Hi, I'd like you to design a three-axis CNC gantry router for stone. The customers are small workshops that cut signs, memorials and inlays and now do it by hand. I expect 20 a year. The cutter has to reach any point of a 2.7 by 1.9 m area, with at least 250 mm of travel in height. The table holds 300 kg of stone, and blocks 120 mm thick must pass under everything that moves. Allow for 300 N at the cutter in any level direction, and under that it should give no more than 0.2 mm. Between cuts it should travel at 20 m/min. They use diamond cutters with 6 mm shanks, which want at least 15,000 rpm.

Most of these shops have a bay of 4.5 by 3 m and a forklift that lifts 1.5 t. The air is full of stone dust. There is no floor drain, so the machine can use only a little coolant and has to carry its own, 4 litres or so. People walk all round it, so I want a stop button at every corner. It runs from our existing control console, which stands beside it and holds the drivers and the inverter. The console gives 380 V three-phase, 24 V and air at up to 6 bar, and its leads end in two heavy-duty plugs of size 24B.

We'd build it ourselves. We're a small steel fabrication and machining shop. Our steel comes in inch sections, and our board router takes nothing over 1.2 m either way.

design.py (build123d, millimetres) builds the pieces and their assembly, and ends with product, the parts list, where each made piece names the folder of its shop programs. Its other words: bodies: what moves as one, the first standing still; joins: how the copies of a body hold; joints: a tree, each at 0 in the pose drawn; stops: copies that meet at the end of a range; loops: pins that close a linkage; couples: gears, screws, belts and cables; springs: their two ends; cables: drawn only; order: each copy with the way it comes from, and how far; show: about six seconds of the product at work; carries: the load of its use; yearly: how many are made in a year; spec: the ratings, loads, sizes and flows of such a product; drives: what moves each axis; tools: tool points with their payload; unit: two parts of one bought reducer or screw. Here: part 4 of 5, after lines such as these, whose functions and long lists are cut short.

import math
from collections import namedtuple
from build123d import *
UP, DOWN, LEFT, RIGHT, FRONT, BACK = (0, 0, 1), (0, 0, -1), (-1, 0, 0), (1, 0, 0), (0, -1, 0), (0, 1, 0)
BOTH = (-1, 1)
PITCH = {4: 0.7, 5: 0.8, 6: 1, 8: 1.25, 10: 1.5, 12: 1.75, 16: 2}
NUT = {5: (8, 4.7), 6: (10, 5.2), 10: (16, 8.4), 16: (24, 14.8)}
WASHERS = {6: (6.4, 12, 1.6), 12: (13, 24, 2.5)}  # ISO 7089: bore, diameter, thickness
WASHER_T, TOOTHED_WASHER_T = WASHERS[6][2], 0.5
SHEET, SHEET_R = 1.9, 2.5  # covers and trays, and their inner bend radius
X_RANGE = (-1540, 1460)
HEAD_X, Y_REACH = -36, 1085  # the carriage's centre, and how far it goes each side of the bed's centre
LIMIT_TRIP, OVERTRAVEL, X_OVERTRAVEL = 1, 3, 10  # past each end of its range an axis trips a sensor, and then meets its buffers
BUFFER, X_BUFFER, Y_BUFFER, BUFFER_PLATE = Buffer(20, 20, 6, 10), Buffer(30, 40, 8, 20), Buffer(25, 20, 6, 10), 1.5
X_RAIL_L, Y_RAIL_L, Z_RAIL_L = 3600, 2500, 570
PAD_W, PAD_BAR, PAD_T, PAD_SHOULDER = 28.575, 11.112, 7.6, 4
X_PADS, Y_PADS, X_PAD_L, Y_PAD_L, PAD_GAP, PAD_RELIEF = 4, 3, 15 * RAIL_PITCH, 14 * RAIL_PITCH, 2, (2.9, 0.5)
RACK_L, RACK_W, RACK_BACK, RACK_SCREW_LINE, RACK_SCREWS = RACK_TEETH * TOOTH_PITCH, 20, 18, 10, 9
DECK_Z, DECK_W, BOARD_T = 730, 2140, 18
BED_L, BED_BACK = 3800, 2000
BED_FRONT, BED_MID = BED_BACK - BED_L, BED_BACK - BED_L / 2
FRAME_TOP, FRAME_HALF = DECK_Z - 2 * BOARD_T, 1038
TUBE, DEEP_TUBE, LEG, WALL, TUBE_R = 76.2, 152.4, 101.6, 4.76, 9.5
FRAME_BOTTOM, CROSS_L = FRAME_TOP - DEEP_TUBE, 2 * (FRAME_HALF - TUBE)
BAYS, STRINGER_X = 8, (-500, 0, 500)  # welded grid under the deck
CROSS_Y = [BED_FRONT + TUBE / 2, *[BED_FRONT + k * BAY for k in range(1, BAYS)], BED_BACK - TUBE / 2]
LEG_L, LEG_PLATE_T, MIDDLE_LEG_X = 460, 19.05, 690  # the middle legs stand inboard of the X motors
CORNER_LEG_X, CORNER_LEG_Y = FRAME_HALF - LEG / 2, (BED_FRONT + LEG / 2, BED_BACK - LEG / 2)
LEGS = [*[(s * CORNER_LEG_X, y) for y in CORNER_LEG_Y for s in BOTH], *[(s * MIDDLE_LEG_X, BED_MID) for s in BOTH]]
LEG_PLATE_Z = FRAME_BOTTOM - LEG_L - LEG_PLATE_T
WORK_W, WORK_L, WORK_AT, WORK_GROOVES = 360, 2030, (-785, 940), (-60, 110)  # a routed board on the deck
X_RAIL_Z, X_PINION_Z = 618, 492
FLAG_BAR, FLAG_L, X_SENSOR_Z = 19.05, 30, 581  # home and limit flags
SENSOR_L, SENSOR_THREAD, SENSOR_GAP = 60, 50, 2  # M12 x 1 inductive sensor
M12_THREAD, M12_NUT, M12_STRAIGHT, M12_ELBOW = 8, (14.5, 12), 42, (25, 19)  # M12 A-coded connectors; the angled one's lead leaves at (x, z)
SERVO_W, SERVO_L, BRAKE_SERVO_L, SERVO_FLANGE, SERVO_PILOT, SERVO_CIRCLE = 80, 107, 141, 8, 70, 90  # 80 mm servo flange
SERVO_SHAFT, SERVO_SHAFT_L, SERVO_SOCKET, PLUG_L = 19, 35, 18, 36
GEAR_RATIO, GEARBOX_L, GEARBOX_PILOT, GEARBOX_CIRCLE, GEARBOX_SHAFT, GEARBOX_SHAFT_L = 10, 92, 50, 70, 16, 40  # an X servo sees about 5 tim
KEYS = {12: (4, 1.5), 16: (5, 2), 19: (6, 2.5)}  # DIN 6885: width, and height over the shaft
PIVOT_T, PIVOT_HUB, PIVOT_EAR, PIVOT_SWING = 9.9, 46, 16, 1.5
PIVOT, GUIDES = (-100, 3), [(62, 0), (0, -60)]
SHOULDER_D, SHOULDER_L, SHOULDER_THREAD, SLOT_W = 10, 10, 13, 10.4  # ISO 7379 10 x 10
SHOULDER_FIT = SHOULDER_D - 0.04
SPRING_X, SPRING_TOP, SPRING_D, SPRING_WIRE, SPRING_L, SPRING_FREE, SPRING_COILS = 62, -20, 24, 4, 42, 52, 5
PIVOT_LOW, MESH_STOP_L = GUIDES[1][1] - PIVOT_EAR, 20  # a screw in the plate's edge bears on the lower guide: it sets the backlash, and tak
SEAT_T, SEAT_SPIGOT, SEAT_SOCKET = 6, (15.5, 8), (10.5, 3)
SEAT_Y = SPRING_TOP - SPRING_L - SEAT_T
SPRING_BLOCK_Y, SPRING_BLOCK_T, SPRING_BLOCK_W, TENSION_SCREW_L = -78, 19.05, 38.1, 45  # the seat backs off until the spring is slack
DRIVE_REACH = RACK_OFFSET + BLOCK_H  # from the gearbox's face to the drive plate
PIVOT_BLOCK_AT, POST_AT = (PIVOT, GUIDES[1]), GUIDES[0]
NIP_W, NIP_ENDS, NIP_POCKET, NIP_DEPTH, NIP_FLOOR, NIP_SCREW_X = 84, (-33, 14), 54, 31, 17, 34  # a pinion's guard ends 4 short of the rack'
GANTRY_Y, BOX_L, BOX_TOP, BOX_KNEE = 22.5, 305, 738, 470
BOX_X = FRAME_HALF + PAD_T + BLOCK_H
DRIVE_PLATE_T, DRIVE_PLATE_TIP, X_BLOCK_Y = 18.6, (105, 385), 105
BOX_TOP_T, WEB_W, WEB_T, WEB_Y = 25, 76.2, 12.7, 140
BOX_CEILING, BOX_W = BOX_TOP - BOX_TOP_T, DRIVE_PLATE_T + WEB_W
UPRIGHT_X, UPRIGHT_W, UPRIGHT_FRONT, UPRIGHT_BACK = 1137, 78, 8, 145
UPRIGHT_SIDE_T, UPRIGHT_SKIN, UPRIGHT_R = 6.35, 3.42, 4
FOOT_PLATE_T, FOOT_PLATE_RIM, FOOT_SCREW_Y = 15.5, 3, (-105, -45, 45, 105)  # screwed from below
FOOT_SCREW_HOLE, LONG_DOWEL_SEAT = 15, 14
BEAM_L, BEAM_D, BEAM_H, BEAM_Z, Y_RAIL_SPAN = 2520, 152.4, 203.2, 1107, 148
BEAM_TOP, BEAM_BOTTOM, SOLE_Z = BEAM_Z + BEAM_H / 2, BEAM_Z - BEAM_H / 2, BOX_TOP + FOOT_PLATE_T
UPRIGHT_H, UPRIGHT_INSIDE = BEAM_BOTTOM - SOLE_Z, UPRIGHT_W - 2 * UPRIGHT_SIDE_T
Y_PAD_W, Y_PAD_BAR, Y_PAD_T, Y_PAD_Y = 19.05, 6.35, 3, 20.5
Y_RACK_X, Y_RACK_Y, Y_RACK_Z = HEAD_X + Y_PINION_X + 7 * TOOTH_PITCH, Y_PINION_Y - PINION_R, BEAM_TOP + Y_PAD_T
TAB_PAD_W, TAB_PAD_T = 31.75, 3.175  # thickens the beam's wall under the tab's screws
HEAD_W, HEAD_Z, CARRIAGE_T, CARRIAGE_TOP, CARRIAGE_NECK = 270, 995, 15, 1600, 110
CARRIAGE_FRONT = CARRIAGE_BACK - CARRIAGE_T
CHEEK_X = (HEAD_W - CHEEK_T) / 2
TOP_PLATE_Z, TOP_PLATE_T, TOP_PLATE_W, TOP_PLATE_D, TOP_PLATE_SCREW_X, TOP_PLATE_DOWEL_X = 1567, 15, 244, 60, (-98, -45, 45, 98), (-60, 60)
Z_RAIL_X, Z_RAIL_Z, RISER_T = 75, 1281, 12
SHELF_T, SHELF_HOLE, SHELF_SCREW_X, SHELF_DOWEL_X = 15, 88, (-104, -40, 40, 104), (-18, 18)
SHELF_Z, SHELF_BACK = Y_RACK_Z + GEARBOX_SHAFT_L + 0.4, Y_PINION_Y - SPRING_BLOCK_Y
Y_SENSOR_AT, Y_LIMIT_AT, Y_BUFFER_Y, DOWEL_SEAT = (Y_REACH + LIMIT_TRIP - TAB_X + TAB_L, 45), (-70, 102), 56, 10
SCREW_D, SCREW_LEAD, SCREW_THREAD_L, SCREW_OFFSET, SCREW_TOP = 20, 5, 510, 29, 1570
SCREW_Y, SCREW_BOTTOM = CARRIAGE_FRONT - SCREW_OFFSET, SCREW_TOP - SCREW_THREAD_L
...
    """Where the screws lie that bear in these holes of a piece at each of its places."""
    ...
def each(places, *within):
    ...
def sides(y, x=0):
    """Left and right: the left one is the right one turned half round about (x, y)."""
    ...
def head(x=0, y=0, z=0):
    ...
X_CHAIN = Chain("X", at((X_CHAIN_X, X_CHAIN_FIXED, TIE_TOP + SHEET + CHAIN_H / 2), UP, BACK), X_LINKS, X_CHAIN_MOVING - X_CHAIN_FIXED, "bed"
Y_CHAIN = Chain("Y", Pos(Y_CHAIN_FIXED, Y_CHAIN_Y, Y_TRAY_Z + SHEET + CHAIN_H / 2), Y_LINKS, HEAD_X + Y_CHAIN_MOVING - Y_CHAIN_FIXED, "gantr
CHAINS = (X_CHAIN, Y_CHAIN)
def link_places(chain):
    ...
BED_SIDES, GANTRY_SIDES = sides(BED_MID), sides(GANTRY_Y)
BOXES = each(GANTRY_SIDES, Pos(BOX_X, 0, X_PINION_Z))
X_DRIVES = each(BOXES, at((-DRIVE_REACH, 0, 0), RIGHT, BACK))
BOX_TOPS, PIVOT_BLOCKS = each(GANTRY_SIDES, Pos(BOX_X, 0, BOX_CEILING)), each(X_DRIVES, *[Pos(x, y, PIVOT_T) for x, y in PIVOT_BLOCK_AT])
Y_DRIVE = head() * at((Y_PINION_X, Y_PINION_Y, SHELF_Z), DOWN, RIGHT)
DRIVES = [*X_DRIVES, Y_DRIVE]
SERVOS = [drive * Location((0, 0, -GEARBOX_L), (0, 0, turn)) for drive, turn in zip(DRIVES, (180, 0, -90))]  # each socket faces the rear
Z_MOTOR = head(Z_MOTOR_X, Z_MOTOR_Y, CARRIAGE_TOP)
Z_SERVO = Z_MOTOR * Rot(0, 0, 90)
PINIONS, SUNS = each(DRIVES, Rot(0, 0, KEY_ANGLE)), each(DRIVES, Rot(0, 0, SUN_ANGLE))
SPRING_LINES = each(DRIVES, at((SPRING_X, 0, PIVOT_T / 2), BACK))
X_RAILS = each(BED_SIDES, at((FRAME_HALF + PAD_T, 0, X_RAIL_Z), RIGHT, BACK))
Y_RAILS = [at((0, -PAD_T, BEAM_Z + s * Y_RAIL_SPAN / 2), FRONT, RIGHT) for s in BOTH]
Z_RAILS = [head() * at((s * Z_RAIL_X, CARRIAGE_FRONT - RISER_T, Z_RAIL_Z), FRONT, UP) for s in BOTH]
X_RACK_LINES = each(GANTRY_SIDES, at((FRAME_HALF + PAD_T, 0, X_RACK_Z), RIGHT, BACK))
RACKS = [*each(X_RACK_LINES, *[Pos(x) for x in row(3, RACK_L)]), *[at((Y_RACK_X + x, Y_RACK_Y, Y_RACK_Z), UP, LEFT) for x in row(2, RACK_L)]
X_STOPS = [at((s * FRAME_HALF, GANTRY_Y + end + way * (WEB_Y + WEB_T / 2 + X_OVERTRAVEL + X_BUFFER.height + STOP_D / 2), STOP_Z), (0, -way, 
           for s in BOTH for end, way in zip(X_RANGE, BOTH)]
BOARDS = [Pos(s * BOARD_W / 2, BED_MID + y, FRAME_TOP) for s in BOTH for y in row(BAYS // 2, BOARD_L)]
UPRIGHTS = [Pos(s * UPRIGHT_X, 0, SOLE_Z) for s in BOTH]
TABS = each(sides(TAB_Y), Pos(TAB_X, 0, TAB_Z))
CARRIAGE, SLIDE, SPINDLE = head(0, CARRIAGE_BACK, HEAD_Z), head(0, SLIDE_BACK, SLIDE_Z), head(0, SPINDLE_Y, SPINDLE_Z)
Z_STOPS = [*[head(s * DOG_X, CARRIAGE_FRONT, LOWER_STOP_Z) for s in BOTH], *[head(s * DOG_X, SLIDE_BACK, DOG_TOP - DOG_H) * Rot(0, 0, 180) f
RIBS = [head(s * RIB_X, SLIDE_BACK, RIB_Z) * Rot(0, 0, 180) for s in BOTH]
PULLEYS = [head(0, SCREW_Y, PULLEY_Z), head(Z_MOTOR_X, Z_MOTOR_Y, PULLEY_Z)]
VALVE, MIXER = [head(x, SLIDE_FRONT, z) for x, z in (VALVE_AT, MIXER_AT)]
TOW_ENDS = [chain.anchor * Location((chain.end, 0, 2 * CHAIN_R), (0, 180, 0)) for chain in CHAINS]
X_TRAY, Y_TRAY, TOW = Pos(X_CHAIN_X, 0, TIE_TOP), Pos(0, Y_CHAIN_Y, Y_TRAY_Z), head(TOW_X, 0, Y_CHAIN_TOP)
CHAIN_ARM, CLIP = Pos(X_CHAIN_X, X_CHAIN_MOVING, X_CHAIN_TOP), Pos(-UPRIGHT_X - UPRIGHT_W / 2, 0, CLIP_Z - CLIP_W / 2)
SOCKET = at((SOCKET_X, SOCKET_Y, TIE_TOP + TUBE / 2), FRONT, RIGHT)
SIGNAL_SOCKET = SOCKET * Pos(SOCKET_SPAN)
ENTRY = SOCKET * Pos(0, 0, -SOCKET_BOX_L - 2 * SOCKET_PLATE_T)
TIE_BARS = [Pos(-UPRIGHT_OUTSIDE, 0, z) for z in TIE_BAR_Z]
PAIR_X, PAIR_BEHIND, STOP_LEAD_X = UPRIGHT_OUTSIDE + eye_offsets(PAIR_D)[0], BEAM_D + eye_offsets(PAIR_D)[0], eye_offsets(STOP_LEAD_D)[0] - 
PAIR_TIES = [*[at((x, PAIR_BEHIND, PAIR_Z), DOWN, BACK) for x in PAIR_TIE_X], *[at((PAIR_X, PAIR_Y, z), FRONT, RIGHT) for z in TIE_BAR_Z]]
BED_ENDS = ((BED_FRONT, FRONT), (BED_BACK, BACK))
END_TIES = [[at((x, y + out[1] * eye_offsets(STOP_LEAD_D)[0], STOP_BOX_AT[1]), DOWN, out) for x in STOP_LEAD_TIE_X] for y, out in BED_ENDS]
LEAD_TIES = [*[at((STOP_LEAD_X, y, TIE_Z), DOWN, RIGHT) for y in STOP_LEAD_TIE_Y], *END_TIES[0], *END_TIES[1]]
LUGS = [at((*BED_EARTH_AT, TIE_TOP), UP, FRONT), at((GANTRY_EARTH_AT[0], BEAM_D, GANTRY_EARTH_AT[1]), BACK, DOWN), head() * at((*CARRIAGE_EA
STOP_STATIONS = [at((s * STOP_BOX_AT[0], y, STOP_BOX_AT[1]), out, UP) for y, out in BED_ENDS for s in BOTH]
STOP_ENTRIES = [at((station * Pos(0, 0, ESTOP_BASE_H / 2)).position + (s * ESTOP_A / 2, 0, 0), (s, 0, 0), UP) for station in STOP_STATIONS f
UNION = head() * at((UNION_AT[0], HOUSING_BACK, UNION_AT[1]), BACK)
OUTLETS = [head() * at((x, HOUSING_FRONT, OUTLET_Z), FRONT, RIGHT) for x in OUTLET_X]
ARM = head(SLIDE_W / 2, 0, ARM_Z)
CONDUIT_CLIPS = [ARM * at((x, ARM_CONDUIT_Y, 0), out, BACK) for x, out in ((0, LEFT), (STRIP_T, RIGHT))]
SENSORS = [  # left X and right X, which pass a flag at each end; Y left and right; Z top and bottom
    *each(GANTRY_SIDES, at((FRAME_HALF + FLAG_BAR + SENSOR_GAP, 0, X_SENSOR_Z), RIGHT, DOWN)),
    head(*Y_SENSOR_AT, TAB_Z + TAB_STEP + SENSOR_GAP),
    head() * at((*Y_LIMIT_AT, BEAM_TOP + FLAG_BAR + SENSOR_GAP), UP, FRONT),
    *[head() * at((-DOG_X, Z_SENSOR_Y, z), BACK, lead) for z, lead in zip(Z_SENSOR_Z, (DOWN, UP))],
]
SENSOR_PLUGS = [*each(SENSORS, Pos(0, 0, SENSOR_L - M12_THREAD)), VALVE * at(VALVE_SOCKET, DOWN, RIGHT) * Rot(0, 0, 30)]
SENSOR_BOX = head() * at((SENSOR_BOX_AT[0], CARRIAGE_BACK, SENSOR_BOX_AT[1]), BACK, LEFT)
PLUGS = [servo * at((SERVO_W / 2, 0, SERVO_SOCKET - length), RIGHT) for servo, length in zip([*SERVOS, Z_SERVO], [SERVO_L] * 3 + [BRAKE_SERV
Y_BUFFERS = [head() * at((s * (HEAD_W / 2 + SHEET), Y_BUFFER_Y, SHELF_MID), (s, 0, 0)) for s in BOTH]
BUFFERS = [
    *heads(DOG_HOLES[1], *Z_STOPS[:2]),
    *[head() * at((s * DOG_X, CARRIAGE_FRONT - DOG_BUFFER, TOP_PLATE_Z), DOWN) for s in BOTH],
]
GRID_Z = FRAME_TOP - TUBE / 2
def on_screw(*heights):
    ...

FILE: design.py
PLACES = {
    # bed
    "Side member": each(BED_SIDES, Pos(TIE_X, 0, FRAME_TOP - DEEP_TUBE / 2)),
    "Side cap": [at((s * TIE_X, y, FRAME_TOP - DEEP_TUBE / 2), out, RIGHT) for s in BOTH for y, out in ((BED_FRONT, FRONT), (BED_BACK, BACK))],
    "Deep member": [Location((0, y, FRAME_TOP - DEEP_TUBE / 2), (0, 0, turn)) for y, turn in zip(CROSS_Y[::4], (0, 0, 180))],
    "Cross member": [Pos(0, y, GRID_Z) for k, y in enumerate(CROSS_Y) if k % 4],
    "Stringer": [Pos(x, (CROSS_Y[k] + CROSS_Y[k + 1]) / 2, GRID_Z) for k in range(1, BAYS - 1) for x in STRINGER_X],
    "End stringer": [Pos(x, (CROSS_Y[k] + CROSS_Y[k + 1]) / 2, GRID_Z) for k in (0, BAYS - 1) for x in STRINGER_X],
    "Leg": [Pos(x, y, FRAME_BOTTOM - LEG_L / 2) for x, y in LEGS],
    "Leg plate": [Pos(x, y, LEG_PLATE_Z) for x, y in LEGS],
    "Long tie": [Pos(s * TIE_X, BED_MID, TIE_Z) for s in BOTH],
    "End tie": [Pos(0, y, TIE_Z) for y in CORNER_LEG_Y],
    "Middle tie": [Pos(0, BED_MID, TIE_Z)],
    "Short tie": [Pos(s * ((CROSS_L + LEG) / 2 + MIDDLE_LEG_X) / 2, BED_MID, TIE_Z) for s in BOTH],
    "X rail pad": each(X_RAILS, *[Pos(x, 0, -PAD_T) for x in row(X_PADS, X_PAD_L)]),
    "X rack pad": each(X_RACK_LINES, *[Pos(x, 0, -PAD_T) for x in row(3, RACK_L)]),
    "X stop": X_STOPS,
    "Home flag": [side * Pos(FRAME_HALF, s * (end + way * (LIMIT_TRIP + FLAG_L / 2)), X_SENSOR_Z) for side, s in zip(GANTRY_SIDES, BOTH) for end, way in zip(X_RANGE, BOTH)],
    "Socket box": [Pos(SOCKET_X + SOCKET_SPAN / 2, SOCKET_Y + SOCKET_PLATE_T + SOCKET_BOX_L / 2, TIE_TOP + TUBE / 2)],
    "Socket plate": [SOCKET * Pos(SOCKET_SPAN / 2, 0, -SOCKET_PLATE_T)],
    "Entry plate": [ENTRY * Pos(SOCKET_SPAN / 2)],
    "Foot stud": [Pos(x, y, FOOT_H) for x, y in LEGS],
    "Foot base": [Pos(x, y, FOOT_H) for x, y in LEGS],
    "Foot nut": [Pos(x, y, LEG_PLATE_Z - NUT[16][1]) for x, y in LEGS],
    "Deck board": BOARDS,
    "Spoil board": each(BOARDS, Pos(0, 0, BOARD_T)),
    "Deck screw": heads(SPOIL_BOARD_HOLES, *each(BOARDS, Pos(0, 0, BOARD_T))),
    "Work board": [Pos(*WORK_AT, DECK_Z)],
    "Nail": heads(WORK_HOLES, Pos(*WORK_AT, DECK_Z)),
    "X rail": X_RAILS,
    "X rail screw": heads(rail_holes(X_RAIL_L), *X_RAILS),
    "Rack": RACKS,
    "X rack screw": heads(RACK_HOLES, *RACKS[:6]),
    "X tray": [X_TRAY],
    "X tray screw": heads(X_TRAY_HOLES[0], X_TRAY),
    "Base socket": [SOCKET],
    "Signal socket": [SIGNAL_SOCKET],
    "Entry frame": [ENTRY],
    "Socket screw": [*heads(SOCKET_HOLES, SOCKET, SIGNAL_SOCKET), *heads(ENTRY_HOLES, ENTRY)],
    "Stop box": STOP_STATIONS,
    "Stop box lid": STOP_STATIONS,
    "Stop collar": STOP_STATIONS,
    "Stop button": STOP_STATIONS,
    "Gland": [entry for k, entry in enumerate(STOP_ENTRIES, 1) if k % 4],
    "Blanking plug": STOP_ENTRIES[3::4],
    "Gland nut": each(STOP_ENTRIES, at((0, 0, -ESTOP_WALL), DOWN, RIGHT)),
    "Stop box screw": heads(STOP_BOX_HOLES, *STOP_STATIONS),
    # side boxes
    "X block": each(GANTRY_SIDES, *[at((FRAME_HALF + PAD_T, s * X_BLOCK_Y, X_RAIL_Z), RIGHT, (0, s, 0)) for s in BOTH]),
    "Drive plate": BOXES,
    "Box top": BOX_TOPS,
    "Box web": each(GANTRY_SIDES, *[Pos(BOX_X + DRIVE_PLATE_T, s * WEB_Y, BOX_KNEE) for s in BOTH]),
    "X chain arm": [CHAIN_ARM],
    "X block screw": heads(DRIVE_PLATE_HOLES[0], *BOXES),
    "Side cover": each(BOXES, Pos(BOX_W)),
    "Cover screw": heads(COVER_HOLES, *each(BOXES, Pos(BOX_W))),
    "Drive post": each(X_DRIVES, Pos(*POST_AT, PIVOT_T)),
    "Pivot block": PIVOT_BLOCKS,
    "Pivot dowel": each(heads(PIVOT_BLOCK_HOLES[2], *PIVOT_BLOCKS), Pos(0, 0, -LONG_DOWEL_SEAT)),
    "Post screw": heads(DRIVE_PLATE_HOLES[1], *BOXES),
    "X spring block": each(X_DRIVES, Pos(SPRING_X, SPRING_BLOCK_Y)),
    "X spring block screw": heads(DRIVE_PLATE_HOLES[2], *BOXES),
    "X pinion guard": each(X_DRIVES, Pos(0, 0, DRIVE_REACH - NIP_DEPTH - NIP_FLOOR)),
    "X guard screw": heads(DRIVE_PLATE_HOLES[4], *BOXES),
    # rack drives: left, right, Y
    "Pivot plate": DRIVES,
    "Shoulder screw": [*each(X_DRIVES, *[at((x, y, PIVOT_T), DOWN) for x, y in (PIVOT, *GUIDES)]), *[Y_DRIVE * Pos(x, y) for x, y in (PIVOT, *GUIDES)]],
    "Gearbox housing": DRIVES,
    "Gearbox sun": SUNS,
    "Hub set screw": heads(SUN_THREAD, *SUNS),
    "Gearbox carrier": PINIONS,
    "Gearbox screw": heads(PIVOT_PLATE_HOLES[0], *DRIVES),
    "Pinion": PINIONS,
    "Pinion set screw": heads(PINION_THREAD, *PINIONS),
    "Servo case": SERVOS,
    "Servo rotor": each(SUNS, Pos(0, 0, -GEARBOX_L)),
    "Servo screw": heads(SERVO_HOLES, *SERVOS),
    "Mesh spring": each(SPRING_LINES, Pos(0, 0, SPRING_TOP - SPRING_L)),
    "Spring seat": each(SPRING_LINES, Pos(0, 0, SEAT_Y)),
    "Tension screw": each(SPRING_LINES, at((0, 0, SEAT_Y + SEAT_SOCKET[1] - TENSION_SCREW_L), DOWN)),
    "Tension nut": each(SPRING_LINES, at((0, 0, SPRING_BLOCK_Y - SPRING_BLOCK_T), DOWN)),
    "Mesh stop screw": each(heads(MESH_STOP_HOLE, *DRIVES), Pos(0, 0, MESH_STOP_L - PIVOT_EAR + SHOULDER_FIT / 2)),
    "Mesh stop nut": each(DRIVES, at(MESH_STOP_HOLE.at[0], FRONT, RIGHT)),
    # gantry
    "Foot plate": each(UPRIGHTS, Pos(0, 0, -FOOT_PLATE_T)),
    "Foot dowel": each(heads(BOX_TOP_HOLES[1], BOX_TOPS[0]), Pos(0, 0, -LONG_DOWEL_SEAT)),
    "Upright washer": heads(BOX_TOP_HOLES[0], *BOX_TOPS),
    "Upright screw": each(heads(BOX_TOP_HOLES[0], *BOX_TOPS), Pos(0, 0, WASHERS[12][2])),
    "Upright clip side": [UPRIGHTS[0] * Pos(-UPRIGHT_W / 2)],
    "Upright side": each(UPRIGHTS, Pos(-UPRIGHT_W / 2), Pos(UPRIGHT_INSIDE / 2))[1:],
    "Upright front": UPRIGHTS,
    "Upright back": each(UPRIGHTS, Pos(0, UPRIGHT_BACK)),
    "Beam": [Pos(0, BEAM_D / 2, BEAM_Z)],
    "Beam cap": each(sides(BEAM_D / 2), Pos(BEAM_L / 2, 0, BEAM_Z)),
    "Y rail pad": each(Y_RAILS, *[Pos(x, 0, -PAD_T) for x in row(Y_PADS, Y_PAD_L)]),
    "Y rack pad": [Pos(Y_RACK_X + x, Y_PAD_Y, BEAM_TOP) for x in row(2, RACK_L)],
    "Tab pad": each(TABS, Pos(0, 0, -TAB_PAD_T)),
    "Limit flag": [Location((Y_REACH + LIMIT_TRIP + Y_LIMIT_AT[0] + FLAG_L / 2, Y_LIMIT_AT[1] - FLAG_BAR / 2, BEAM_TOP + FLAG_BAR / 2), (0, 0, 90))],
    "Tie bar": TIE_BARS,
    "Tie tab": [Pos(UPRIGHT_OUTSIDE - UPRIGHT_SIDE_T, 0, z) for z in TIE_BAR_Z],
    "Y rail": Y_RAILS,
    "Y rail screw": heads(rail_holes(Y_RAIL_L), *Y_RAILS),
    "Y rack screw": heads(RACK_HOLES, *RACKS[6:]),
    "End tab": TABS,
    "Tab screw": heads(TAB_HOLES, *TABS),
    "Y tray": [Y_TRAY],
    "Y tray screw": heads(Y_TRAY_HOLES[0], Y_TRAY),
    "Hose clip": [CLIP],
    "Clip screw": heads(CLIP_HOLES, CLIP),
    # carriage
    "Y block": [head() * at((x, -PAD_T, z), FRONT, (x, 0, 0)) for x, z in Y_BLOCKS],
    "Carriage plate": [CARRIAGE],
    "Y block screw": heads(CARRIAGE_HOLES["blocks"], CARRIAGE),
    "Cheek": [head(s * CHEEK_X, CARRIAGE_FRONT, HEAD_Z) for s in BOTH],
    "Cheek screw": heads(CARRIAGE_HOLES["cheeks"], CARRIAGE),
    "Top plate": on_screw(TOP_PLATE_Z),
    "Top plate dowel": each(heads(CARRIAGE_HOLES["top dowels"], CARRIAGE), Pos(0, 0, -DOWEL_SEAT)),
    "Top plate screw": heads(CARRIAGE_HOLES["top plate"], CARRIAGE),
    "Shelf": [head(0, 0, SHELF_Z)],
    "Shelf dowel": each(heads(CARRIAGE_HOLES["shelf dowels"], CARRIAGE), Pos(0, 0, -DOWEL_SEAT)),
    "Shelf screw": heads(CARRIAGE_HOLES["shelf"], CARRIAGE),
    "Y spring block": [Y_DRIVE * Pos(SPRING_X, SPRING_BLOCK_Y)],
    "Y spring block screw": heads(Y_SPRING_BLOCK_HOLES[0], Y_DRIVE * Pos(SPRING_X, SPRING_BLOCK_Y)),
    "Y pinion guard": [Y_DRIVE * Pos(0, 0, PIVOT_T)],
    "Y guard screw": heads(Y_NIP_HOLES, Y_DRIVE * Pos(0, 0, PIVOT_T)),
    "Y tow bracket": [TOW],
    "Tow bracket screw": heads(TOW_HOLES[0], TOW),
    "Rail riser": [rail * Location((0, 0, -RISER_T), (0, 0, turn)) for rail, turn in zip(Z_RAILS, (0, 180))],
    "Riser dowel": each(heads(CARRIAGE_HOLES["riser dowels"], CARRIAGE), Pos(0, 0, -DOWEL_SEAT)),
    "Z rail": Z_RAILS,
    "Z rail screw": heads(rail_holes(Z_RAIL_L), *Z_RAILS),
    "Z stop block": Z_STOPS,
    "Stop block dowel": each(heads(CARRIAGE_HOLES["stop dowels"], CARRIAGE) + heads(SLIDE_HOLES["dog dowels"], SLIDE), Pos(0, 0, -DOWEL_SEAT)),
    "Stop block screw": heads(DOG_HOLES[0], *Z_STOPS),
    # Z drive
    "Bearing cartridge": on_screw(TOP_PLATE_Z),
    "Fixed bearing outer ring": on_screw(SCREW_TOP, SCREW_TOP + BEARING_W),
    "Fixed bearing inner ring": on_screw(SCREW_TOP, SCREW_TOP + BEARING_W),
    "Bearing cap": on_screw(BEARINGS_TOP),
    "Bearing cap screw": heads(BEARING_CAP_HOLES, *on_screw(BEARINGS_TOP)),
    "Bearing spacer": on_screw(BEARINGS_TOP),
    "Shaft nut": on_screw(BEARINGS_TOP + SPACER_L),
    "Ball screw": on_screw(SCREW_TOP),
    "Ball nut": on_screw(BRACKET_TOP),
    "Ball nut screw": heads(BALL_NUT_HOLES, *on_screw(BRACKET_TOP)),
    "Lower support": on_screw(SCREW_BOTTOM - SUPPORT_T),
    "Support screw": heads(SUPPORT_HOLES, *on_screw(SCREW_BOTTOM - SUPPORT_T)),
    "Floating bearing outer ring": on_screw(SCREW_BOTTOM - BEARING_W),
    "Floating bearing inner ring": on_screw(SCREW_BOTTOM - BEARING_W),
    "Circlip": on_screw(SCREW_BOTTOM - BEARING_W - 1),
    "Z motor plate": [Z_MOTOR],
    "Motor plate screw": heads(MOTOR_PLATE_HOLES, Z_MOTOR),
    "Z servo case": [Z_SERVO],
    "Z servo rotor": [Z_MOTOR],
    "Z servo screw": heads(SERVO_HOLES, Z_SERVO),
    "Z servo washer": [Z_SERVO * Pos(x, y, MOTOR_PLATE_T) for x, y in ring(SERVO_CIRCLE)],
    "Z servo nut": [Z_SERVO * Pos(x, y, MOTOR_PLATE_T + WASHER_T) for x, y in ring(SERVO_CIRCLE)],
    "Screw pulley": PULLEYS[:1],
    "Motor pulley": PULLEYS[1:],
    "Pulley set screw": [pulley * at((bore / 2 + KEYS[bore][1] + 6, 0, PULLEY_HUB[1] / 2), RIGHT) for pulley, bore in zip(PULLEYS, (DRIVE_END, SERVO_SHAFT))],
    "Belt": each(on_screw(PULLEY_Z + (PULLEY_HUB[1] + PULLEY_L - BELT_W) / 2), Rot(0, 0, BELT_SKEW)),
    # housing and can
    "Housing wrap": [head(0, 0, HOUSING_Z)],
    "Housing side": [head(x, 0, HOUSING_Z) for x in (-HEAD_W / 2 - SHEET, HEAD_W / 2)],
    "Pulley guard": on_screw(BROW_Z),
    "Guard lid": on_screw(BROW_Z + GUARD_H),
    "Band strap": each(sides(CAN_Y, HEAD_X), Pos(STRAP_X, 0, HOUSING_TOP)),
    "Can band": each(sides(CAN_Y, HEAD_X), Pos(0, 0, BAND_TOP - BAND_H)),
    "Housing screw": [head() * at((s * (HEAD_W / 2 + SHEET), y, z), (s, 0, 0)) for s in BOTH for y, z in HOUSING_SIDE_SCREWS],
    "Conduit gland": OUTLETS,
    "Conduit gland nut": each(OUTLETS, at((0, 0, -SHEET), DOWN, RIGHT)),
    "Conduit tie": [head(*CONDUIT_TIE_AT)],
    "Hose union": [UNION],
    "Union nut": [UNION * at((0, 0, -SHEET), DOWN)],
    "Can": [head(0, CAN_Y, HOUSING_TOP)],
    "Can cap": [head(0, CAN_Y + CAN_NECK_Y, HOUSING_TOP + CAN_H - CAN_CAP_H)],
    # slide
    "Z block": [head() * at((x, CARRIAGE_FRONT - RISER_T, z), FRONT, DOWN if z == Z_BLOCK_Z[0] else UP) for x, z in Z_BLOCKS],
    "Spindle plate": [SLIDE],
    "Slide rib": RIBS,
    "Rib screw": heads(RIB_HOLES, *RIBS),
    "Z block screw": heads(SLIDE_HOLES["blocks"], SLIDE),
    "Nut bracket": on_screw(BRACKET_TOP),
    "Nut bracket screw": heads(SLIDE_HOLES["bracket"], SLIDE),
    "Spindle body": [SPINDLE],
    "Spindle nose": [SPINDLE],
    "Spindle cap": [SPINDLE],
    "Fan grille": [SPINDLE * Pos(0, 0, SPINDLE_TOP)],

    "Spindle plug": [SPINDLE * Pos(SPINDLE_SOCKET)],
    "Spindle shaft": [SPINDLE],
    "Spindle screw": heads(SLIDE_HOLES["spindle"], SLIDE),
    "Collet": [head(0, SPINDLE_Y, COLLET_NUT_Z)],
    "Collet nut": [head(0, SPINDLE_Y, COLLET_NUT_Z)],
    "Cutter": [head(0, SPINDLE_Y, CUTTER_Z)],
    "Coolant valve": [VALVE],
    "Valve coil": [VALVE],
    "Mist mixer": [MIXER],
    "Nozzle": [MIXER],
    "Mist screw": [*heads(mist_holes(VALVE_SIZE, VALVE_SCREWS), VALVE), *heads(mist_holes(MIXER_SIZE, MIXER_SCREWS), MIXER)],
    "Conduit arm": [ARM],
    "Arm screw": heads(ARM_HOLES[0], ARM),
    "Conduit clip": CONDUIT_CLIPS,
    "Conduit clip screw": [CONDUIT_CLIPS[0] * Pos(PCLIP_HX, 0, 2 * PCLIP_T)],
    "Conduit clip nut": [CONDUIT_CLIPS[1] * Location((PCLIP_HX, 0, 2 * PCLIP_T), (0, 0, 90))],
    # sensors, buffers, plugs, chains, ties and earth
    "Home sensor": SENSORS,
    "Sensor nut": [*heads(DRIVE_PLATE_HOLES[3], *BOXES), *[head(x, y, SHELF_Z + SHELF_T) for x, y in (Y_SENSOR_AT, Y_LIMIT_AT)], *heads(CARRIAGE_HOLES["sensor"], CARRIAGE)],
    "Sensor plug": SENSOR_PLUGS,
    "Sensor box": [SENSOR_BOX],
    "Sensor box screw": heads(SENSOR_BOX_HOLES, SENSOR_BOX),
    "Box plug": heads(SENSOR_BOX_THREADS, SENSOR_BOX),
    "Buffer": each(BUFFERS, Rot(180, 0, 0)),
    "Buffer stud": each(BUFFERS, Rot(180, 0, 0)),
    "X buffer": each(heads(X_STOP_HOLES, *X_STOPS), Rot(180, 0, 0)),
    "X buffer stud": each(heads(X_STOP_HOLES, *X_STOPS), Rot(180, 0, 0)),
    "Y buffer": each(Y_BUFFERS, Rot(180, 0, 0)),
    "Y buffer stud": each(Y_BUFFERS, Rot(180, 0, 0)),
    "Servo plug": PLUGS,
    "Chain anchor": [chain.anchor for chain in CHAINS],
    "Anchor screw": heads(ANCHOR_HOLES, *[chain.anchor for chain in CHAINS]),
    "Anchor nut": each(heads(ANCHOR_HOLES, *[chain.anchor for chain in CHAINS])[1:], at((0, 0, -CHAIN_BAR - SHEET), DOWN)),
    "X chain link": link_places(X_CHAIN),
    "Y chain link": link_places(Y_CHAIN),
    "Chain tow end": TOW_ENDS,
    "Cable clamp": [place for chain, end in zip(CHAINS, TOW_ENDS) for place in (chain.anchor * Pos(-CHAIN_END_L), end * Pos(CHAIN_END_L - CABLE_CLAMP_T))],
    "Tow end screw": heads(TOW_END_HOLES, *TOW_ENDS),
    "Tow end nut": [*heads(CHAIN_ARM_HOLES, CHAIN_ARM), *heads(TOW_HOLES[1], TOW)],
    "Bundle tie": TIE_BARS,
    "Pair tie": PAIR_TIES,
    "Pair tie screw": heads(eye_hole(PAIR_D), *PAIR_TIES),
    "Lead tie": LEAD_TIES,
    "Lead tie screw": heads(eye_hole(STOP_LEAD_D), *LEAD_TIES),
    "Earth lug": LUGS,
    "Toothed washer": each(LUGS, Pos(0, 0, EARTH_T)),
    "Earth screw": each(LUGS, Pos(0, 0, EARTH_T + TOOTHED_WASHER_T)),
}


def copies(name, piece):
    return [place * piece for place in PLACES[name]]


def every(*pieces):
    """The names of all copies of these pieces."""
    return [f"{piece}-{k + 1}" for piece in pieces for k in range(len(PLACES[piece]))]


def some(piece, *numbers):
    return [f"{piece}-{k}" for k in numbers]


def share(k, of, *pieces):
    """The names of the copies that belong to the k-th of several like units."""
    return [name for piece in pieces for n in [len(PLACES[piece]) // of] for name in every(piece)[k * n:(k + 1) * n]]


def spot(place, point=(0, 0, 0)):
    return (place * Pos(point)).position


def listed(vector):
    return [round(v, 4) for v in Vector(vector)]


# ---------------------------------------------------------------- cable ways

DRIVE_NAMES = ("left X", "right X", "Y")
DRIVE_CARRIERS = ("gantry", "gantry", "carriage")
COIL_R, COIL_Z = 36, 909
COIL_TURNS = (-960, -935, -910, -835, -815, -800, -785, -730, -655, -590, -520, -440, -420, -405, -390, -375, -335, -300, -270, -255, -240, -225, -205)


def way(body, radius, *corners):
    """Cable points with their headings along straights between corners, each corner rounded."""
    corners = [Vector(c) for c in corners]
    headings = [(b - a).normalized() for a, b in zip(corners, corners[1:])]
    points = [(corners[0], headings[0])]
    for corner, before, after in zip(corners[1:], headings, headings[1:]):
        reach = radius * math.tan(math.radians(before.get_angle(after)) / 2)
        points += [(corner - before * reach, before), (corner + after * reach, after)]
    points.append((corners[-1], headings[-1]))
    return [[body, listed(p), listed(h)] for k, (p, h) in enumerate(points) if k == 0 or (p - points[k - 1][0]).length > 1]


def hung(body, *points):
    """Points of a hose that hangs free, measured from the carriage's centre line."""
    return [[body, listed(spot(head(), p[:3])), *([list(p[3])] if p[3:] else [])] for p in points]


def through_chain(chain, side, layer):
    links = PLACES[f"{chain.axis} chain link"]
    return [[f"{chain.axis} link {k + 1}", listed(spot(link, (CHAIN_PITCH / 2, -side, layer))), listed(link.x_axis.direction)] for k, link in enumerate(links)]


def from_socket(lane, contact=None):
    """Corners from the back of a lead's inlet, or of a contact (x, y) of the signal inlet, to where it has left the entry frame."""
    side, layer, _ = (LANES | BED_LANES)[lane]
    x = X_CHAIN_X + side - SOCKET_X
    if lane in SIGNAL_LANES:
        contact = INLET_MODULES[SIGNAL_LANES[lane][0]], SIGNAL_LANES[lane][1]
    out = spot(ENTRY, (x, layer, -ENTRY_SIZE[2] - 25))
    if contact:
        return [*[spot(SIGNAL_SOCKET, (*contact, -SOCKET_BACK - behind)) for behind in (0, 40)], spot(ENTRY, (x, layer, 35)), out]
    return [spot(SOCKET, (x, layer, -SOCKET_BACK)), out]


def to_gantry(lane):
    """From the base's socket along the tray and through the X chain; also gives the point where the cable leaves the chain."""
    side, layer, _ = LANES[lane]
    tray = spot(X_CHAIN.anchor, (-CHAIN_END_L, -side, layer))
    on_bed = way("bed", 60, *from_socket(lane), (tray.X, X_TRAY_ENDS[0] + 80, tray.Z), tray)
    return on_bed + through_chain(X_CHAIN, side, layer), spot(TOW_ENDS[0], (CHAIN_END_L, -side, layer))


def up_the_left(lane, *onward):
    """Out behind the left box, up along the tie bars, and on through more corners (x, z), or (x, y, z)."""
    side, layer, _ = LANES[lane]
    points, out = to_gantry(lane)
    y = Y_CHAIN_Y - side
    corners = [(-RISER_X - layer, out.Z), *onward]
    return points + way("gantry", 38, out, (out.X, y, out.Z), *[c if len(tuple(c)) == 3 else (c[0], y, c[1]) for c in corners])


def to_head(lane, radius, top, *onward):
    """On along the Y tray, through the Y chain, up into the housing as high as `top`, and through more corners."""
    side, layer, _ = LANES[lane]
    tray, out = spot(Y_CHAIN.anchor, (-CHAIN_END_L, -side, layer)), spot(TOW_ENDS[1], (CHAIN_END_L, -side, layer))
    riser = [(HEAD_RISER_X - layer, out.Y, z) for z in (out.Z, top)]
    return up_the_left(lane, (-RISER_X - layer, tray.Z), tray) + through_chain(Y_CHAIN, side, layer) + way("carriage", radius, out, *riser, *onward)


def to_the_right(lane, low):
    """Corners along the beam's back to the right upright, and down behind it."""
    x, z, run = PAIR_X + PAIR[lane], PAIR_Z + PAIR[lane], PAIR_TIE_X[-1] + 30
    return (-RISER_X - LANES[lane][1], z), (-run, PAIR_BEHIND, z), (run, PAIR_BEHIND, z), (x, PAIR_Y, z), (x, PAIR_Y, low)


def cable(d, finish, points, ends_on=None):
    return {"d": d, "finish": finish, "through": [*points[:-1], [ends_on or points[-1][0], *points[-1][1:]]]}


def stop_leads(end, lane, *along_the_tie):
    """From the signal inlet along the left long tie to the left stop button of one end, and from that to the right one."""
    (face, (_, out, _)), ties = BED_ENDS[end], [tie.position for tie in END_TIES[end]]
    left, right = [[spot(station, (0, 0, z)) for z in (ESTOP_BASE_H / 2, ESTOP_H - 10)] for station in STOP_STATIONS[2 * end:2 * end + 2]]
    drop, over = left[0] - (95, 0, 0), TIE_TOP + 5
    feed = [*from_socket(lane), *along_the_tie, (STOP_LEAD_X, face - 290 * out, TIE_Z), (drop.X, face - 130 * out, over), (drop.X, drop.Y, over), drop, *left]
    link = [*left[::-1], left[0] + (90, 0, 0), ties[0] - (240, 0, 0), ties[-1] + (240, 0, 0), right[0] - (90, 0, 0), *right]
    return [cable(STOP_LEAD_D, "black rubber", way("bed", 24, *corners)) for corners in (feed, link)]


def through_tie(k):
    """The straight piece of a conduit or tube that the conduit tie grips."""
    x, y, z = CONDUIT_TIE_AT
    return [(x + CONDUIT_LANES[k], y, z - edge, DOWN) for edge in across(TIE_STRAP[0])]


def conduit_loop(k, crown, belly):
    """From a gland on the housing over the loop's crown, through the tie and round its belly to a clip on the slide."""
    clip = spot(CONDUIT_CLIPS[k], (0, 0, PCLIP_RISE))
    return [*way("carriage", 0, OUTLETS[k].position, spot(OUTLETS[k], (0, 0, GLAND_L))), *hung("carriage", crown, *through_tie(k)), *hung("slide", belly),
            *way("slide", 0, clip + (0, 0, PCLIP_W), clip - (0, 0, PCLIP_W))]


def all_cables():
    left_plug, right_plug, y_plug, z_plug = [spot(plug, (0, 0, PLUG_L)) for plug in PLUGS]
    left_eye, right_eye, y_home, y_limit, z_home, z_limit, valve = [spot(plug, (M12_ELBOW[0], 0, M12_ELBOW[1])) for plug in SENSOR_PLUGS]
    ports = [[spot(plug, (0, 0, M12_STRAIGHT + out)) for out in (31, 0)] for plug in PLACES["Box plug"]]
    left_servo, servo_out = to_gantry("left servo")
    left_sensor, sensor_out = to_gantry("left sensor")
    box_low = BOX_KNEE - 30
    valve_in, valve_out = [(VALVE_AT[0] + x + PORT_H, SLIDE_FRONT + y, VALVE_AT[1] + VALVE_SIZE[2] / 2 + PORT_H) for x, y in VALVE_PORTS]
    mixer_air, mixer_fluid = [(MIXER_AT[0] + x, SLIDE_FRONT + y, MIXER_AT[1] + MIXER_SIZE[2] / 2 + PORT_H) for x, y in MIXER_PORTS[::-1]]
    power_gland, mist_gland = [spot(outlet, (0, 0, -GLAND_THREAD)) for outlet in OUTLETS]
    power_loop, mist_loop = conduit_loop(0, (108, -152, 1572), (141, -186, 1370)), conduit_loop(1, (132, -150, 1572), (160, -186, 1370))
    coil = [["gantry", listed((a + (b - a) * k / 6, Y_CHAIN_Y + COIL_R * math.sin(k * math.tau / 6), COIL_Z + COIL_R * math.cos(k * math.tau / 6)))]
            for a, b in zip(COIL_TURNS, [*COIL_TURNS[1:], HEAD_X - 60]) for k in range(6)]
    can_y, can_top, coil_start = CAN_Y + CAN_NECK_Y, HOUSING_TOP + CAN_H, (-1080, Y_CHAIN_Y - 35, 985)
    union_in, union_out = [spot(UNION, (0, 0, z)) for z in UNION_ENDS]
    bed_lug, gantry_lug, carriage_lug = [[spot(lug, (EARTH_L - EARTH_B / 2 + straight, 0, EARTH_TUBE / 2)) for straight in (40, 0)] for lug in LUGS]
    front_entry = from_socket("front stop")[-1] + (0, 30, 0)
    return [
        # servo cables: power, encoder and, on Z, the brake in one screened sheath
        cable(9, "black rubber", left_servo + way("gantry", 32, servo_out, servo_out + (0, -40, 0), left_plug + (0, 45, 0), left_plug), "left X drive"),
        cable(9, "black rubber", up_the_left("right servo", *to_the_right("right servo", box_low + 20), (right_plug.X + 90, box_low + 20), (right_plug.X, right_plug.Z), right_plug), "right X drive"),
        cable(9, "black rubber", to_head("Y servo", 32, y_plug.Z - 60, y_plug + (0, 60, 0), y_plug), "Y drive"),
        cable(9, "black rubber", to_head("Z servo", 32, z_plug.Z - 60, z_plug + (0, 66, 0), z_plug)),
        # in the socket box each encoder's screened pair leaves its servo cable for the signal inlet
        *[cable(4, "black rubber", way("bed", 24, *from_socket(lane, insert))) for lane, insert in zip(("Z servo", "Y servo", "right servo", "left servo"), ENCODER_INSERTS)],
        cable(12, "black rubber", [*to_head("spindle", 45, 1500, power_gland + (0, 170, 0), power_gland), *power_loop, ["slide", listed(spot(SPINDLE, SPINDLE_SOCKET) + (0, 0, PLUG_L)), [-0.2, 0, -1]]]),
        cable(CONDUIT_D, "#3a3d42 plastic", power_loop),
        cable(CONDUIT_D, "#3a3d42 plastic", mist_loop),
        # X sensors
        cable(4, "black rubber", left_sensor + way("gantry", 20, sensor_out, (sensor_out.X, 172, sensor_out.Z), (left_eye.X, 172, sensor_out.Z), (left_eye.X, GANTRY_Y, sensor_out.Z), left_eye)),
        cable(4, "black rubber", up_the_left("right sensor", *to_the_right("right sensor", box_low), (right_eye.X, 150, box_low), (right_eye.X, GANTRY_Y, box_low), right_eye)),
        # the sensor box's lead, and its cords to the Y and Z sensors and the coolant valve
        cable(6, "black rubber", to_head("sensor box", 30, ports[4][0].Z, *ports[4])),
        cable(4, "black rubber", way("carriage", 14, y_home, *ports[0])),
        cable(4, "black rubber", way("carriage", 14, y_limit, y_limit - (0, 12, 0), *ports[1])),
        cable(4, "black rubber", way("carriage", 14, z_limit, z_limit + (0, 0, 80), ports[2][0] - (45, 0, 0), *ports[2])),
        cable(4, "black rubber", way("carriage", 14, z_home, z_home - (0, 0, 120), ports[3][0] - (45, 0, 0), *ports[3])),
        cable(4, "black rubber", [*way("carriage", 14, *ports[5][::-1], ports[5][0] + (36, 0, 12), (HEAD_X, -10, 1450), (mist_gland.X, -10, 1520), (mist_gland.X, -10, OUTLET_Z), mist_gland),
                                  *mist_loop, ["slide", listed(valve), listed(-SENSOR_PLUGS[-1].x_axis.direction)]]),
        # air: white tube up the left upright, blue coil behind the beam to the union, then through the housing to the mixer
        cable(6, "white plastic", up_the_left("air", (-RISER_X - THIN, 640), (-1192, 80, 730), (-1190, 115, 790), (-1190, 115, 880), (-1190, *coil_start[1:]), coil_start)),
        cable(6, "#3f7fd0 plastic", [["gantry", list(coil_start), list(RIGHT)], ["gantry", [-1000, coil_start[1], 960]], *coil,
                                     *hung("carriage", (-55, 215, 950), (0, 260, 895), (70, 320, 930)),
                                     *way("carriage", 40, (union_out.X, union_out.Y + 52, 1030), union_out + (0, 52, 0), union_out)]),
        cable(6, "#3f7fd0 plastic", way("carriage", 35, union_in, union_in - (0, 46, 0), (union_in.X, union_in.Y - 46, 1500), mist_gland + (0, 150, 0), mist_gland)
              + mist_loop + hung("slide", (*mixer_air, DOWN))),
        # coolant: from the bottom of the can to the valve, and on to the mixer
        cable(6, "white plastic", hung("carriage", (0, can_y, HOUSING_TOP + 8, UP), (0, can_y, can_top, UP), (30, -42, can_top + 20), (65, -60, 1885), (78, -74, 1832), (74, -76, 1765),
                                       (92, -80, 1725), (150, -100, 1695), (184, -130, 1657), (185, -140, 1616), (168, -155, 1558), *through_tie(2))
              + hung("slide", (174, -184, 1370), (160, -158, 1262), (112, *valve_in[1:], LEFT), (*valve_in, LEFT))),
        cable(6, "white plastic", way("slide", 20, *[spot(head(), p) for p in (valve_out, (122, *valve_out[1:]), (122, valve_out[1], 1140), (*mixer_fluid[:2], 1085), mixer_fluid)])),
        # emergency stops
        *stop_leads(0, "front stop", front_entry, (STOP_LEAD_X, front_entry.Y, TIE_Z)),
        *stop_leads(1, "rear stop", *[(STOP_LEAD_X, BED_MID + y, TIE_TOP + 5) for y in across(2 * TUBE)], (STOP_LEAD_X, STOP_LEAD_TIE_Y[3] - 60, TIE_Z)),
        # protective earth, 2.5 mm2, each lug on bare metal under a screw of its own
        cable(4, "#9fb52a plastic", way("bed", 25, *from_socket("bed earth"), *bed_lug)),
        cable(4, "#9fb52a plastic", up_the_left("gantry earth", (-RISER_X - THIN, TIE_BAR_Z[1] + 35), *gantry_lug)),
        cable(4, "#9fb52a plastic", to_head("carriage earth", 25, carriage_lug[0].Z, *carriage_lug)),
    ]


# ---------------------------------------------------------------- parts list

STEEL, SHEET_STEEL, ALUMINIUM = "mild steel S235", "steel DC01", "aluminium 6061-T6"
BED_GREY, BLUE, GREY = "#55595c paint", "#1c49a6 paint", "#8b9496 paint"


def made(material, finish, *names):
    return {name: {"folder": name.lower().replace(" ", "_"), "material": material, "finish": finish} for name in names}


def standard(size, *names):
    return {name: {"bought": size} for name in names}


def bought(name, material, finish, grams, *threads, **more):
    return {"bought": name, "material": material, "finish": finish, "grams": grams, **({"threads": [t for group in threads for t in group]} if threads else {}), **more}


def female(holes):
    return [{"male": False, "d": holes.d, "pitch": holes.pitch, "from": listed(p), "to": listed(Vector(p) + Vector(holes.along) * holes.thread)} for p in holes.at]


def thread(male, d, pitch, start, end):
    start, end = [p if isinstance(p, tuple) else (0, 0, p) for p in (start, end)]
    return [{"male": male, "d": d, "pitch": pitch, "from": list(start), "to": list(end)}]


def guide(axis, length):
    name = f"profile rail and carriage 25, standard, {length} long, 26.5 kN"
    return {f"{axis} rail": bought(name, "bearing steel", "ground steel", round(3.21 * length)),
            f"{axis} block": bought(name, "bearing steel", "ground steel", 510, female(BLOCK_THREADS))}


def servo(prefix, name, length, grams):
    socket = thread(True, 17, 1, *[(SERVO_W / 2 + out, 0, SERVO_SOCKET - length) for out in (0, 10)])
    return {f"{prefix} case": bought(name, "aluminium", "black paint", grams, socket), f"{prefix} rotor": bought(name, "steel", "bright steel", 750)}


GEARBOX = f"planetary gearbox 80, {GEAR_RATIO}:1, 40 N m, keyed shaft 16"
RACK_SET = "rack and pinion set, module 2: drilled and induction-hardened rack 20 x 20, hardened pinion of 20 teeth, keyed bore 16"
BALL_SCREW = f"ball screw and nut 20 x 5, thread {SCREW_THREAD_L} long, 15.2 kN"
FIXED_BEARING = "angular contact ball bearing 7002, 15 x 32 x 9, sealed"
SPINDLE_MOTOR = "air-cooled spindle motor 380 V 3.5 kW, 18000 rpm, ER25"
FOOT = "levelling foot M16 x 80, base 80, 800 kg"
BUFFER_NAME = "polyurethane stop buffer 20 x 20, 90 Shore A, M6 stud, 4.2 kN at 9 mm"
X_BUFFER_NAME = "polyurethane stop buffer 30 x 40, 90 Shore A, M8 stud, 8 kN at 16 mm"
Y_BUFFER_NAME = "polyurethane stop buffer 25 x 20, 90 Shore A, M6 stud, 6.5 kN at 9 mm"
CHAIN = "cable chain 24 x 60, pitch 60, R75, with end brackets and cable clamps"
STOP_STATION_NAME = "emergency stop station 68 x 68, 40 mm head, 2 NC"
VALVE_NAME = "solenoid valve 2/2, normally closed, brass, 24 V 5 W, 6 mm push-in ports"
MIST_UNIT = "venturi mist unit with needle valve and jointed nozzle"

PIECES = {
    **made(STEEL, BED_GREY, "Side member", "Side cap", "Deep member", "Cross member", "Stringer", "End stringer", "Leg", "Leg plate", "Long tie", "End tie", "Middle tie",
           "Short tie", "X rail pad", "X rack pad", "Home flag", "Socket box", "Socket plate", "Entry plate"),
    **made(STEEL, "light grey paint", "X stop"),
    **made("MDF", "#8c7a62 paint", "Deck board"),
    **made("MDF", "#cdbba2 paint", "Spoil board"),
    **made(STEEL, GREY, "Drive plate", "Box top", "Box web", "X chain arm", "Side cover", "Shelf"),
    **made(STEEL, BLUE, "Foot plate", "Upright side", "Upright clip side", "Upright front", "Upright back", "Beam", "Beam cap", "Y rail pad", "Y rack pad", "Tab pad", "Tie bar", "Tie tab"),
    "Limit flag": made(STEEL, BLUE, "Home flag")["Home flag"],
    **made(STEEL, "zinc steel", "Pivot plate", "Pivot block", "Conduit arm", "X spring block", "Y spring block", "Z motor plate", "Y tow bracket", "Z stop block", "End tab", "Hose clip"),
    **made("free-cutting steel 11SMnPb30", "blackened steel", "Drive post", "Spring seat", "Bearing cartridge", "Bearing cap", "Bearing spacer"),
    **made("spring steel", "red paint", "Mesh spring"),
    **made(ALUMINIUM, "aluminium", "X pinion guard", "Y pinion guard", "Carriage plate", "Cheek", "Top plate", "Rail riser", "Lower support", "Spindle plate", "Nut bracket"),
    **made(SHEET_STEEL, GREY, "X tray", "Y tray", "Housing wrap", "Housing side", "Pulley guard", "Guard lid", "Band strap", "Can band"),
    **made(ALUMINIUM, "aluminium", "Slide rib"),
    **guide("X", X_RAIL_L), **guide("Y", Y_RAIL_L), **guide("Z", Z_RAIL_L),
    **servo("Servo", "AC servo motor 380 V 750 W, 2.4 N m, 3000 rpm, with encoder", SERVO_L, 1650),
    **servo("Z servo", "AC servo motor 380 V 750 W, 2.4 N m, 3000 rpm, with encoder and spring-applied brake", BRAKE_SERVO_L, 2350),
    "Servo plug": bought("keyed M17 hybrid cable connector, 14 A", "zinc", "nickel", 55, thread(False, 17, 1, 0, 10)),
    "Gearbox housing": bought(GEARBOX, "steel", "aluminium", 1400, *map(female, GEARBOX_THREADS)),
    "Gearbox sun": bought(GEARBOX, "steel", "bright steel", 220, female(SUN_THREAD)),
    "Gearbox carrier": bought(GEARBOX, "steel", "bright steel", 510),
    "Rack": bought(RACK_SET, "steel C45", "grey steel", 3100),
    "Pinion": bought(RACK_SET, "steel C45", "blackened steel", 210, female(PINION_THREAD)),
    "Ball screw": bought(BALL_SCREW, "bearing steel", "bright steel", 1250, thread(True, SCREW_D, SCREW_LEAD, -SCREW_THREAD_L, 0), thread(True, JOURNAL, 1, JOURNAL_L - LOCK_THREAD_L, JOURNAL_L)),
    "Ball nut": bought(BALL_SCREW, "bearing steel", "grey steel", 338, thread(False, SCREW_D, SCREW_LEAD, -BALL_NUT_L, BALL_NUT_FLANGE_T)),
    "Fixed bearing outer ring": bought(FIXED_BEARING, "bearing steel", "ground steel", 21),
    "Fixed bearing inner ring": bought(FIXED_BEARING, "bearing steel", "ground steel", 10),
    **standard("BEARING 6002", "Floating bearing outer ring", "Floating bearing inner ring"),
    "Shaft nut": bought("self-locking shaft nut KMK2, M15 x 1", "steel", "blackened steel", 18, thread(False, JOURNAL, 1, 0, 9)),
    "Circlip": bought("shaft circlip DIN 471 15 x 1, groove 14.3 x 1.1", "spring steel", "blackened spring steel", 0.7),
    "Screw pulley": bought("timing pulley HTD 5M, 30 teeth, 15 mm belt, bore 12, keyway", "aluminium 6061", "aluminium", 100, female(pulley_thread(DRIVE_END))),
    "Motor pulley": bought("timing pulley HTD 5M, 30 teeth, 15 mm belt, bore 19, keyway", "aluminium 6061", "aluminium", 85, female(pulley_thread(SERVO_SHAFT))),
    "Belt": bought(f"timing belt round-tooth 5 mm, 15 wide, endless, {BELT_TEETH * BELT_PITCH} long, {BELT_TEETH} teeth", "rubber", "black rubber", 26, flexible=True),
    "Spindle body": bought(SPINDLE_MOTOR, "aluminium", "aluminium", 5200, female(SPINDLE_THREADS)),
    "Spindle nose": bought(SPINDLE_MOTOR, "steel", "#7d6450 paint", 800),
    "Spindle cap": bought(SPINDLE_MOTOR, "aluminium", "black paint", 750, thread(True, 17, 1, SPINDLE_SOCKET, (*SPINDLE_SOCKET[:2], SPINDLE_SOCKET[2] + 10))),
    "Spindle plug": bought("keyed M17 power cable connector, 14 A", "zinc", "black paint", 55, thread(False, 17, 1, 0, 10)),
    "Fan grille": bought(SPINDLE_MOTOR, "aluminium", "aluminium", 60),
    "Spindle shaft": bought(SPINDLE_MOTOR, "steel", "bright steel", 2900, thread(True, SHAFT_D, 1.5, COLLET_Z + 6, COLLET_Z + COLLET_NUT_L + 3)),
    "Collet": bought("spring collet ER25, tool clamp for 6 mm shanks", "spring steel", "bright steel", 75),
    "Collet nut": bought("collet nut ER25, M32 x 1.5", "steel", "blackened steel", 105, thread(False, SHAFT_D, 1.5, 5, COLLET_NUT_L)),
    "Cutter": bought("diamond-coated cutter 6 x 22 x 60, round carbide body without flutes", "tungsten carbide", "grey steel", 25),
    "Coolant valve": bought(VALVE_NAME, "brass", "brass", 220),
    "Valve coil": bought(VALVE_NAME, "PA6 over copper", "black plastic", 110, thread(True, 12, 1, VALVE_SOCKET, (*VALVE_SOCKET[:2], VALVE_SOCKET[2] - M12_THREAD))),
    "Mist mixer": bought(MIST_UNIT, "aluminium", "aluminium", 90),
    "Nozzle": bought(MIST_UNIT, "acetal", "#c9a77c plastic", 55),
    "Hose union": bought("push-in bulkhead union M14 x 1 for 6 mm tube", "brass", "nickel", 28, thread(True, UNION_D, 1, 0, UNION_ENDS[0] + 2)),
    "Union nut": bought("bulkhead nut M14 x 1, 17 across flats", "brass", "nickel", 3.2, thread(False, UNION_D, 1, 0, UNION_NUT[1])),
    "Can": bought("jerrycan 4.5 l for coolant", "HDPE", "white plastic", 220, thread(True, CAN_NECK_D, 3, *[(0, CAN_NECK_Y, CAN_H - z) for z in (CAN_CAP_H, 2)])),
    "Can cap": bought("jerrycan screw cap 36, drilled", "PP", "white plastic", 9, thread(False, CAN_NECK_D, 3, 0, CAN_CAP_H - 2)),
    "Foot stud": bought(FOOT, "zinc steel", "zinc steel", 189, thread(True, FOOT_M, FOOT_PITCH, 0, FOOT_STUD)),
    "Foot base": bought(FOOT, "PA6", "black plastic", 30),
    "Buffer stud": bought(BUFFER_NAME, "zinc steel", "zinc steel", 5, thread(True, BUFFER.stud, PITCH[BUFFER.stud], 0, BUFFER.stud_l)),
    "Buffer": bought(BUFFER_NAME, "polyurethane rubber", "black rubber", 7),
    "X buffer stud": bought(X_BUFFER_NAME, "zinc steel", "zinc steel", 14, thread(True, X_BUFFER.stud, PITCH[X_BUFFER.stud], 0, X_BUFFER.stud_l)),
    "X buffer": bought(X_BUFFER_NAME, "polyurethane rubber", "black rubber", 33),
    "Y buffer stud": bought(Y_BUFFER_NAME, "zinc steel", "zinc steel", 7, thread(True, Y_BUFFER.stud, PITCH[Y_BUFFER.stud], 0, Y_BUFFER.stud_l)),
    "Y buffer": bought(Y_BUFFER_NAME, "polyurethane rubber", "black rubber", 11),
    "Home sensor": bought("inductive proximity sensor M12 x 1, 24 V, PNP, normally closed, 4 mm, with M12 connector", "brass", "nickel", 28,
                          thread(True, 12, 1, 2, SENSOR_THREAD), thread(True, 12, 1, SENSOR_L - M12_THREAD, SENSOR_L)),
    "Sensor plug": bought("keyed M12 cable connector, female, angled, 4 A", "TPU over brass", "black plastic", 12, thread(False, 12, 1, 0, M12_THREAD)),
    "Box plug": bought("keyed M12 cable connector, male, straight, 2 A", "TPU over brass", "black plastic", 12, thread(True, 12, 1, 0, -M12_THREAD)),
    "Sensor box": bought("passive sensor distribution box with six M12 sockets, 24 V", "PA6", "black plastic", 130, female(SENSOR_BOX_THREADS)),
    "Sensor nut": bought("hex lock nut M12x1, 15 across flats, 2.5 high", "brass", "nickel", 1.9, thread(False, 12, 1, 0, 2.5)),

    "Conduit gland": bought("nylon conduit gland M20 x 1.5 for 16 mm flexible conduit", "PA6", "black plastic", 7, thread(True, GLAND_D, 1.5, 0, -GLAND_THREAD)),
    "Conduit gland nut": bought("nylon gland lock nut M20 x 1.5", "PA6", "black plastic", 0.5, thread(False, GLAND_D, 1.5, 0, GLAND_NUT[1])),
    "Conduit clip": bought("P-clip 16 mm, band 12, rubber-lined steel, M5", "zinc steel", "zinc steel", 8.5),
    "Conduit tie": bought("nylon cable strap 4.8 wide, round two conduits", "PA6", "black plastic", 1, flexible=True),
    "Gland": bought("slim brass gland M20 x 1.5 for 5 to 9 mm cable", "brass", "nickel", 60, thread(True, GLAND_D, 1.5, 0, -GLAND_THREAD)),
    "Blanking plug": bought("brass blanking plug M20 x 1.5", "brass", "nickel", 25, thread(True, GLAND_D, 1.5, 0, -GLAND_THREAD)),
    "Gland nut": bought("brass gland lock nut M20 x 1.5", "brass", "nickel", 2.5, thread(False, GLAND_D, 1.5, 0, GLAND_NUT[1])),
    "X chain link": bought(CHAIN, "PA6", "black plastic", 36),
    "Y chain link": bought(CHAIN, "PA6", "black plastic", 36),
    "Chain anchor": bought(CHAIN, "PA6", "black plastic", 24),
    "Cable clamp": bought(CHAIN, "PA6", "black plastic", 6),
    "Chain tow end": bought(CHAIN, "PA6", "black plastic", 24),
    "Bundle tie": bought("nylon cable strap 4.8 wide, round a flat bundle", "PA6", "black plastic", 1.3, flexible=True),
    "Pair tie": bought("cable tie 3.6 x 150, screw eye M4, nylon, 180 N", "PA6", "black plastic", 0.8),
    "Lead tie": bought("nylon cable strap 3.6 wide with an M4 screw eye, round a 6 mm lead", "PA6", "black plastic", 0.8),
    "Earth lug": bought("bare ring terminal 2.5 mm2, M4", "copper, tinned", "tin", 1.2),
    "Toothed washer": bought("toothed lock washer DIN 6797 A 4.3", "spring steel", "zinc steel", 0.1),
    "Entry frame": bought("split cable entry frame 24B with grommets and strain relief", "PA6", "black plastic", 95),
    "Base socket": bought("heavy-duty panel connector 24B to the controller, two locking levers, male insert 24 + PE with screen clamps, 500 V, 16 A", "aluminium", "grey paint", 420),
    "Signal socket": bought("heavy-duty panel connector 24B to the controller, two locking levers, male modules: four screened inserts, 24 contacts for 24 V, one air port", "aluminium", "grey paint", 420),
    "Stop box": bought(STOP_STATION_NAME, "ABS", "grey plastic", 71),
    "Stop box lid": bought(STOP_STATION_NAME, "ABS", "yellow plastic", 40),
    "Stop collar": bought(STOP_STATION_NAME, "PA6", "black plastic", 14),
    "Stop button": bought(STOP_STATION_NAME, "PA6", "red plastic", 14),
    "Work board": bought("MDF board 2030 x 360 x 18", "MDF", "#bda98c paint", 9400, prop=True),
    "Nail": bought("nail 2 x 30, flat head 4.8, steel", "mild steel wire", "bright steel", 0.771),
    "Shoulder screw": bought("shoulder screw 10 x 10, M8, ISO 7379, 12.9", "alloy steel 12.9", "blackened steel", 20.4, thread(True, 8, 1.25, -2.8, -SHOULDER_THREAD)),
    **standard("ISO4762 M4x8", "Stop box screw"),
    **standard("ISO4762 M4x10", "Socket screw"),
    **standard("ISO4762 M4x20", "Sensor box screw"),
    **standard("ISO4762 M4x25", "Bearing cap screw"),
    **standard("ISO4762 M4x35", "Mist screw"),
    **standard("ISO4762 M5x20", "Mesh stop screw"),
    **standard("ISO4762 M6x16", "Y block screw", "Z block screw"),
    **standard("ISO4762 M6x20", "X rail screw", "Y rail screw", "X rack screw", "Y rack screw", "Tab screw", "Servo screw", "Ball nut screw", "Nut bracket screw", "Motor plate screw", "Shelf screw"),
    **standard("ISO4762 M6x25", "X block screw", "Z servo screw"),
    "Deck screw": bought("nylon cap screw M6 x 30, ISO 4762 head", "PA6", "white plastic", 1.4, thread(True, 6, PITCH[6], 0, -30)),  # the cutter may reach it
    **standard("ISO4762 M6x30", "Cheek screw", "Top plate screw", "Y spring block screw", "X guard screw", "Y guard screw"),
    **standard("ISO4762 M6x35", "Z rail screw"),
    **standard("ISO4762 M6x40", "Stop block screw"),
    **standard("ISO4762 M6x50", "Support screw"),
    **standard("ISO4762 M6x55", "Rib screw"),
    **standard("ISO4762 M8x20", "Spindle screw"),
    **standard("ISO4762 M8x30", "Post screw", "X spring block screw"),
    **standard("ISO4017 M10x45", "Tension screw"),
    **standard("ISO4762 M12x40", "Upright screw"),
    **standard("ISO7380 M4x8", "Y tray screw", "Pair tie screw", "Lead tie screw", "Earth screw"),
    **standard("ISO7380 M4x16", "Arm screw"),
    **standard("ISO7380 M5x8", "X tray screw"),
    **standard("ISO7380 M5x10", "Clip screw"),
    **standard("ISO7380 M5x12", "Housing screw", "Tow bracket screw"),
    **standard("ISO7380 M5x16", "Anchor screw", "Tow end screw", "Conduit clip screw"),
    **standard("ISO7380 M6x16", "Cover screw"),
    **standard("ISO10642 M6x20", "Gearbox screw"),
    **standard("ISO4026 M5x6", "Hub set screw", "Pinion set screw", "Pulley set screw"),
    **standard("ISO7040 M5", "Anchor nut", "Tow end nut", "Conduit clip nut"),
    **standard("ISO7040 M6", "Z servo nut"),
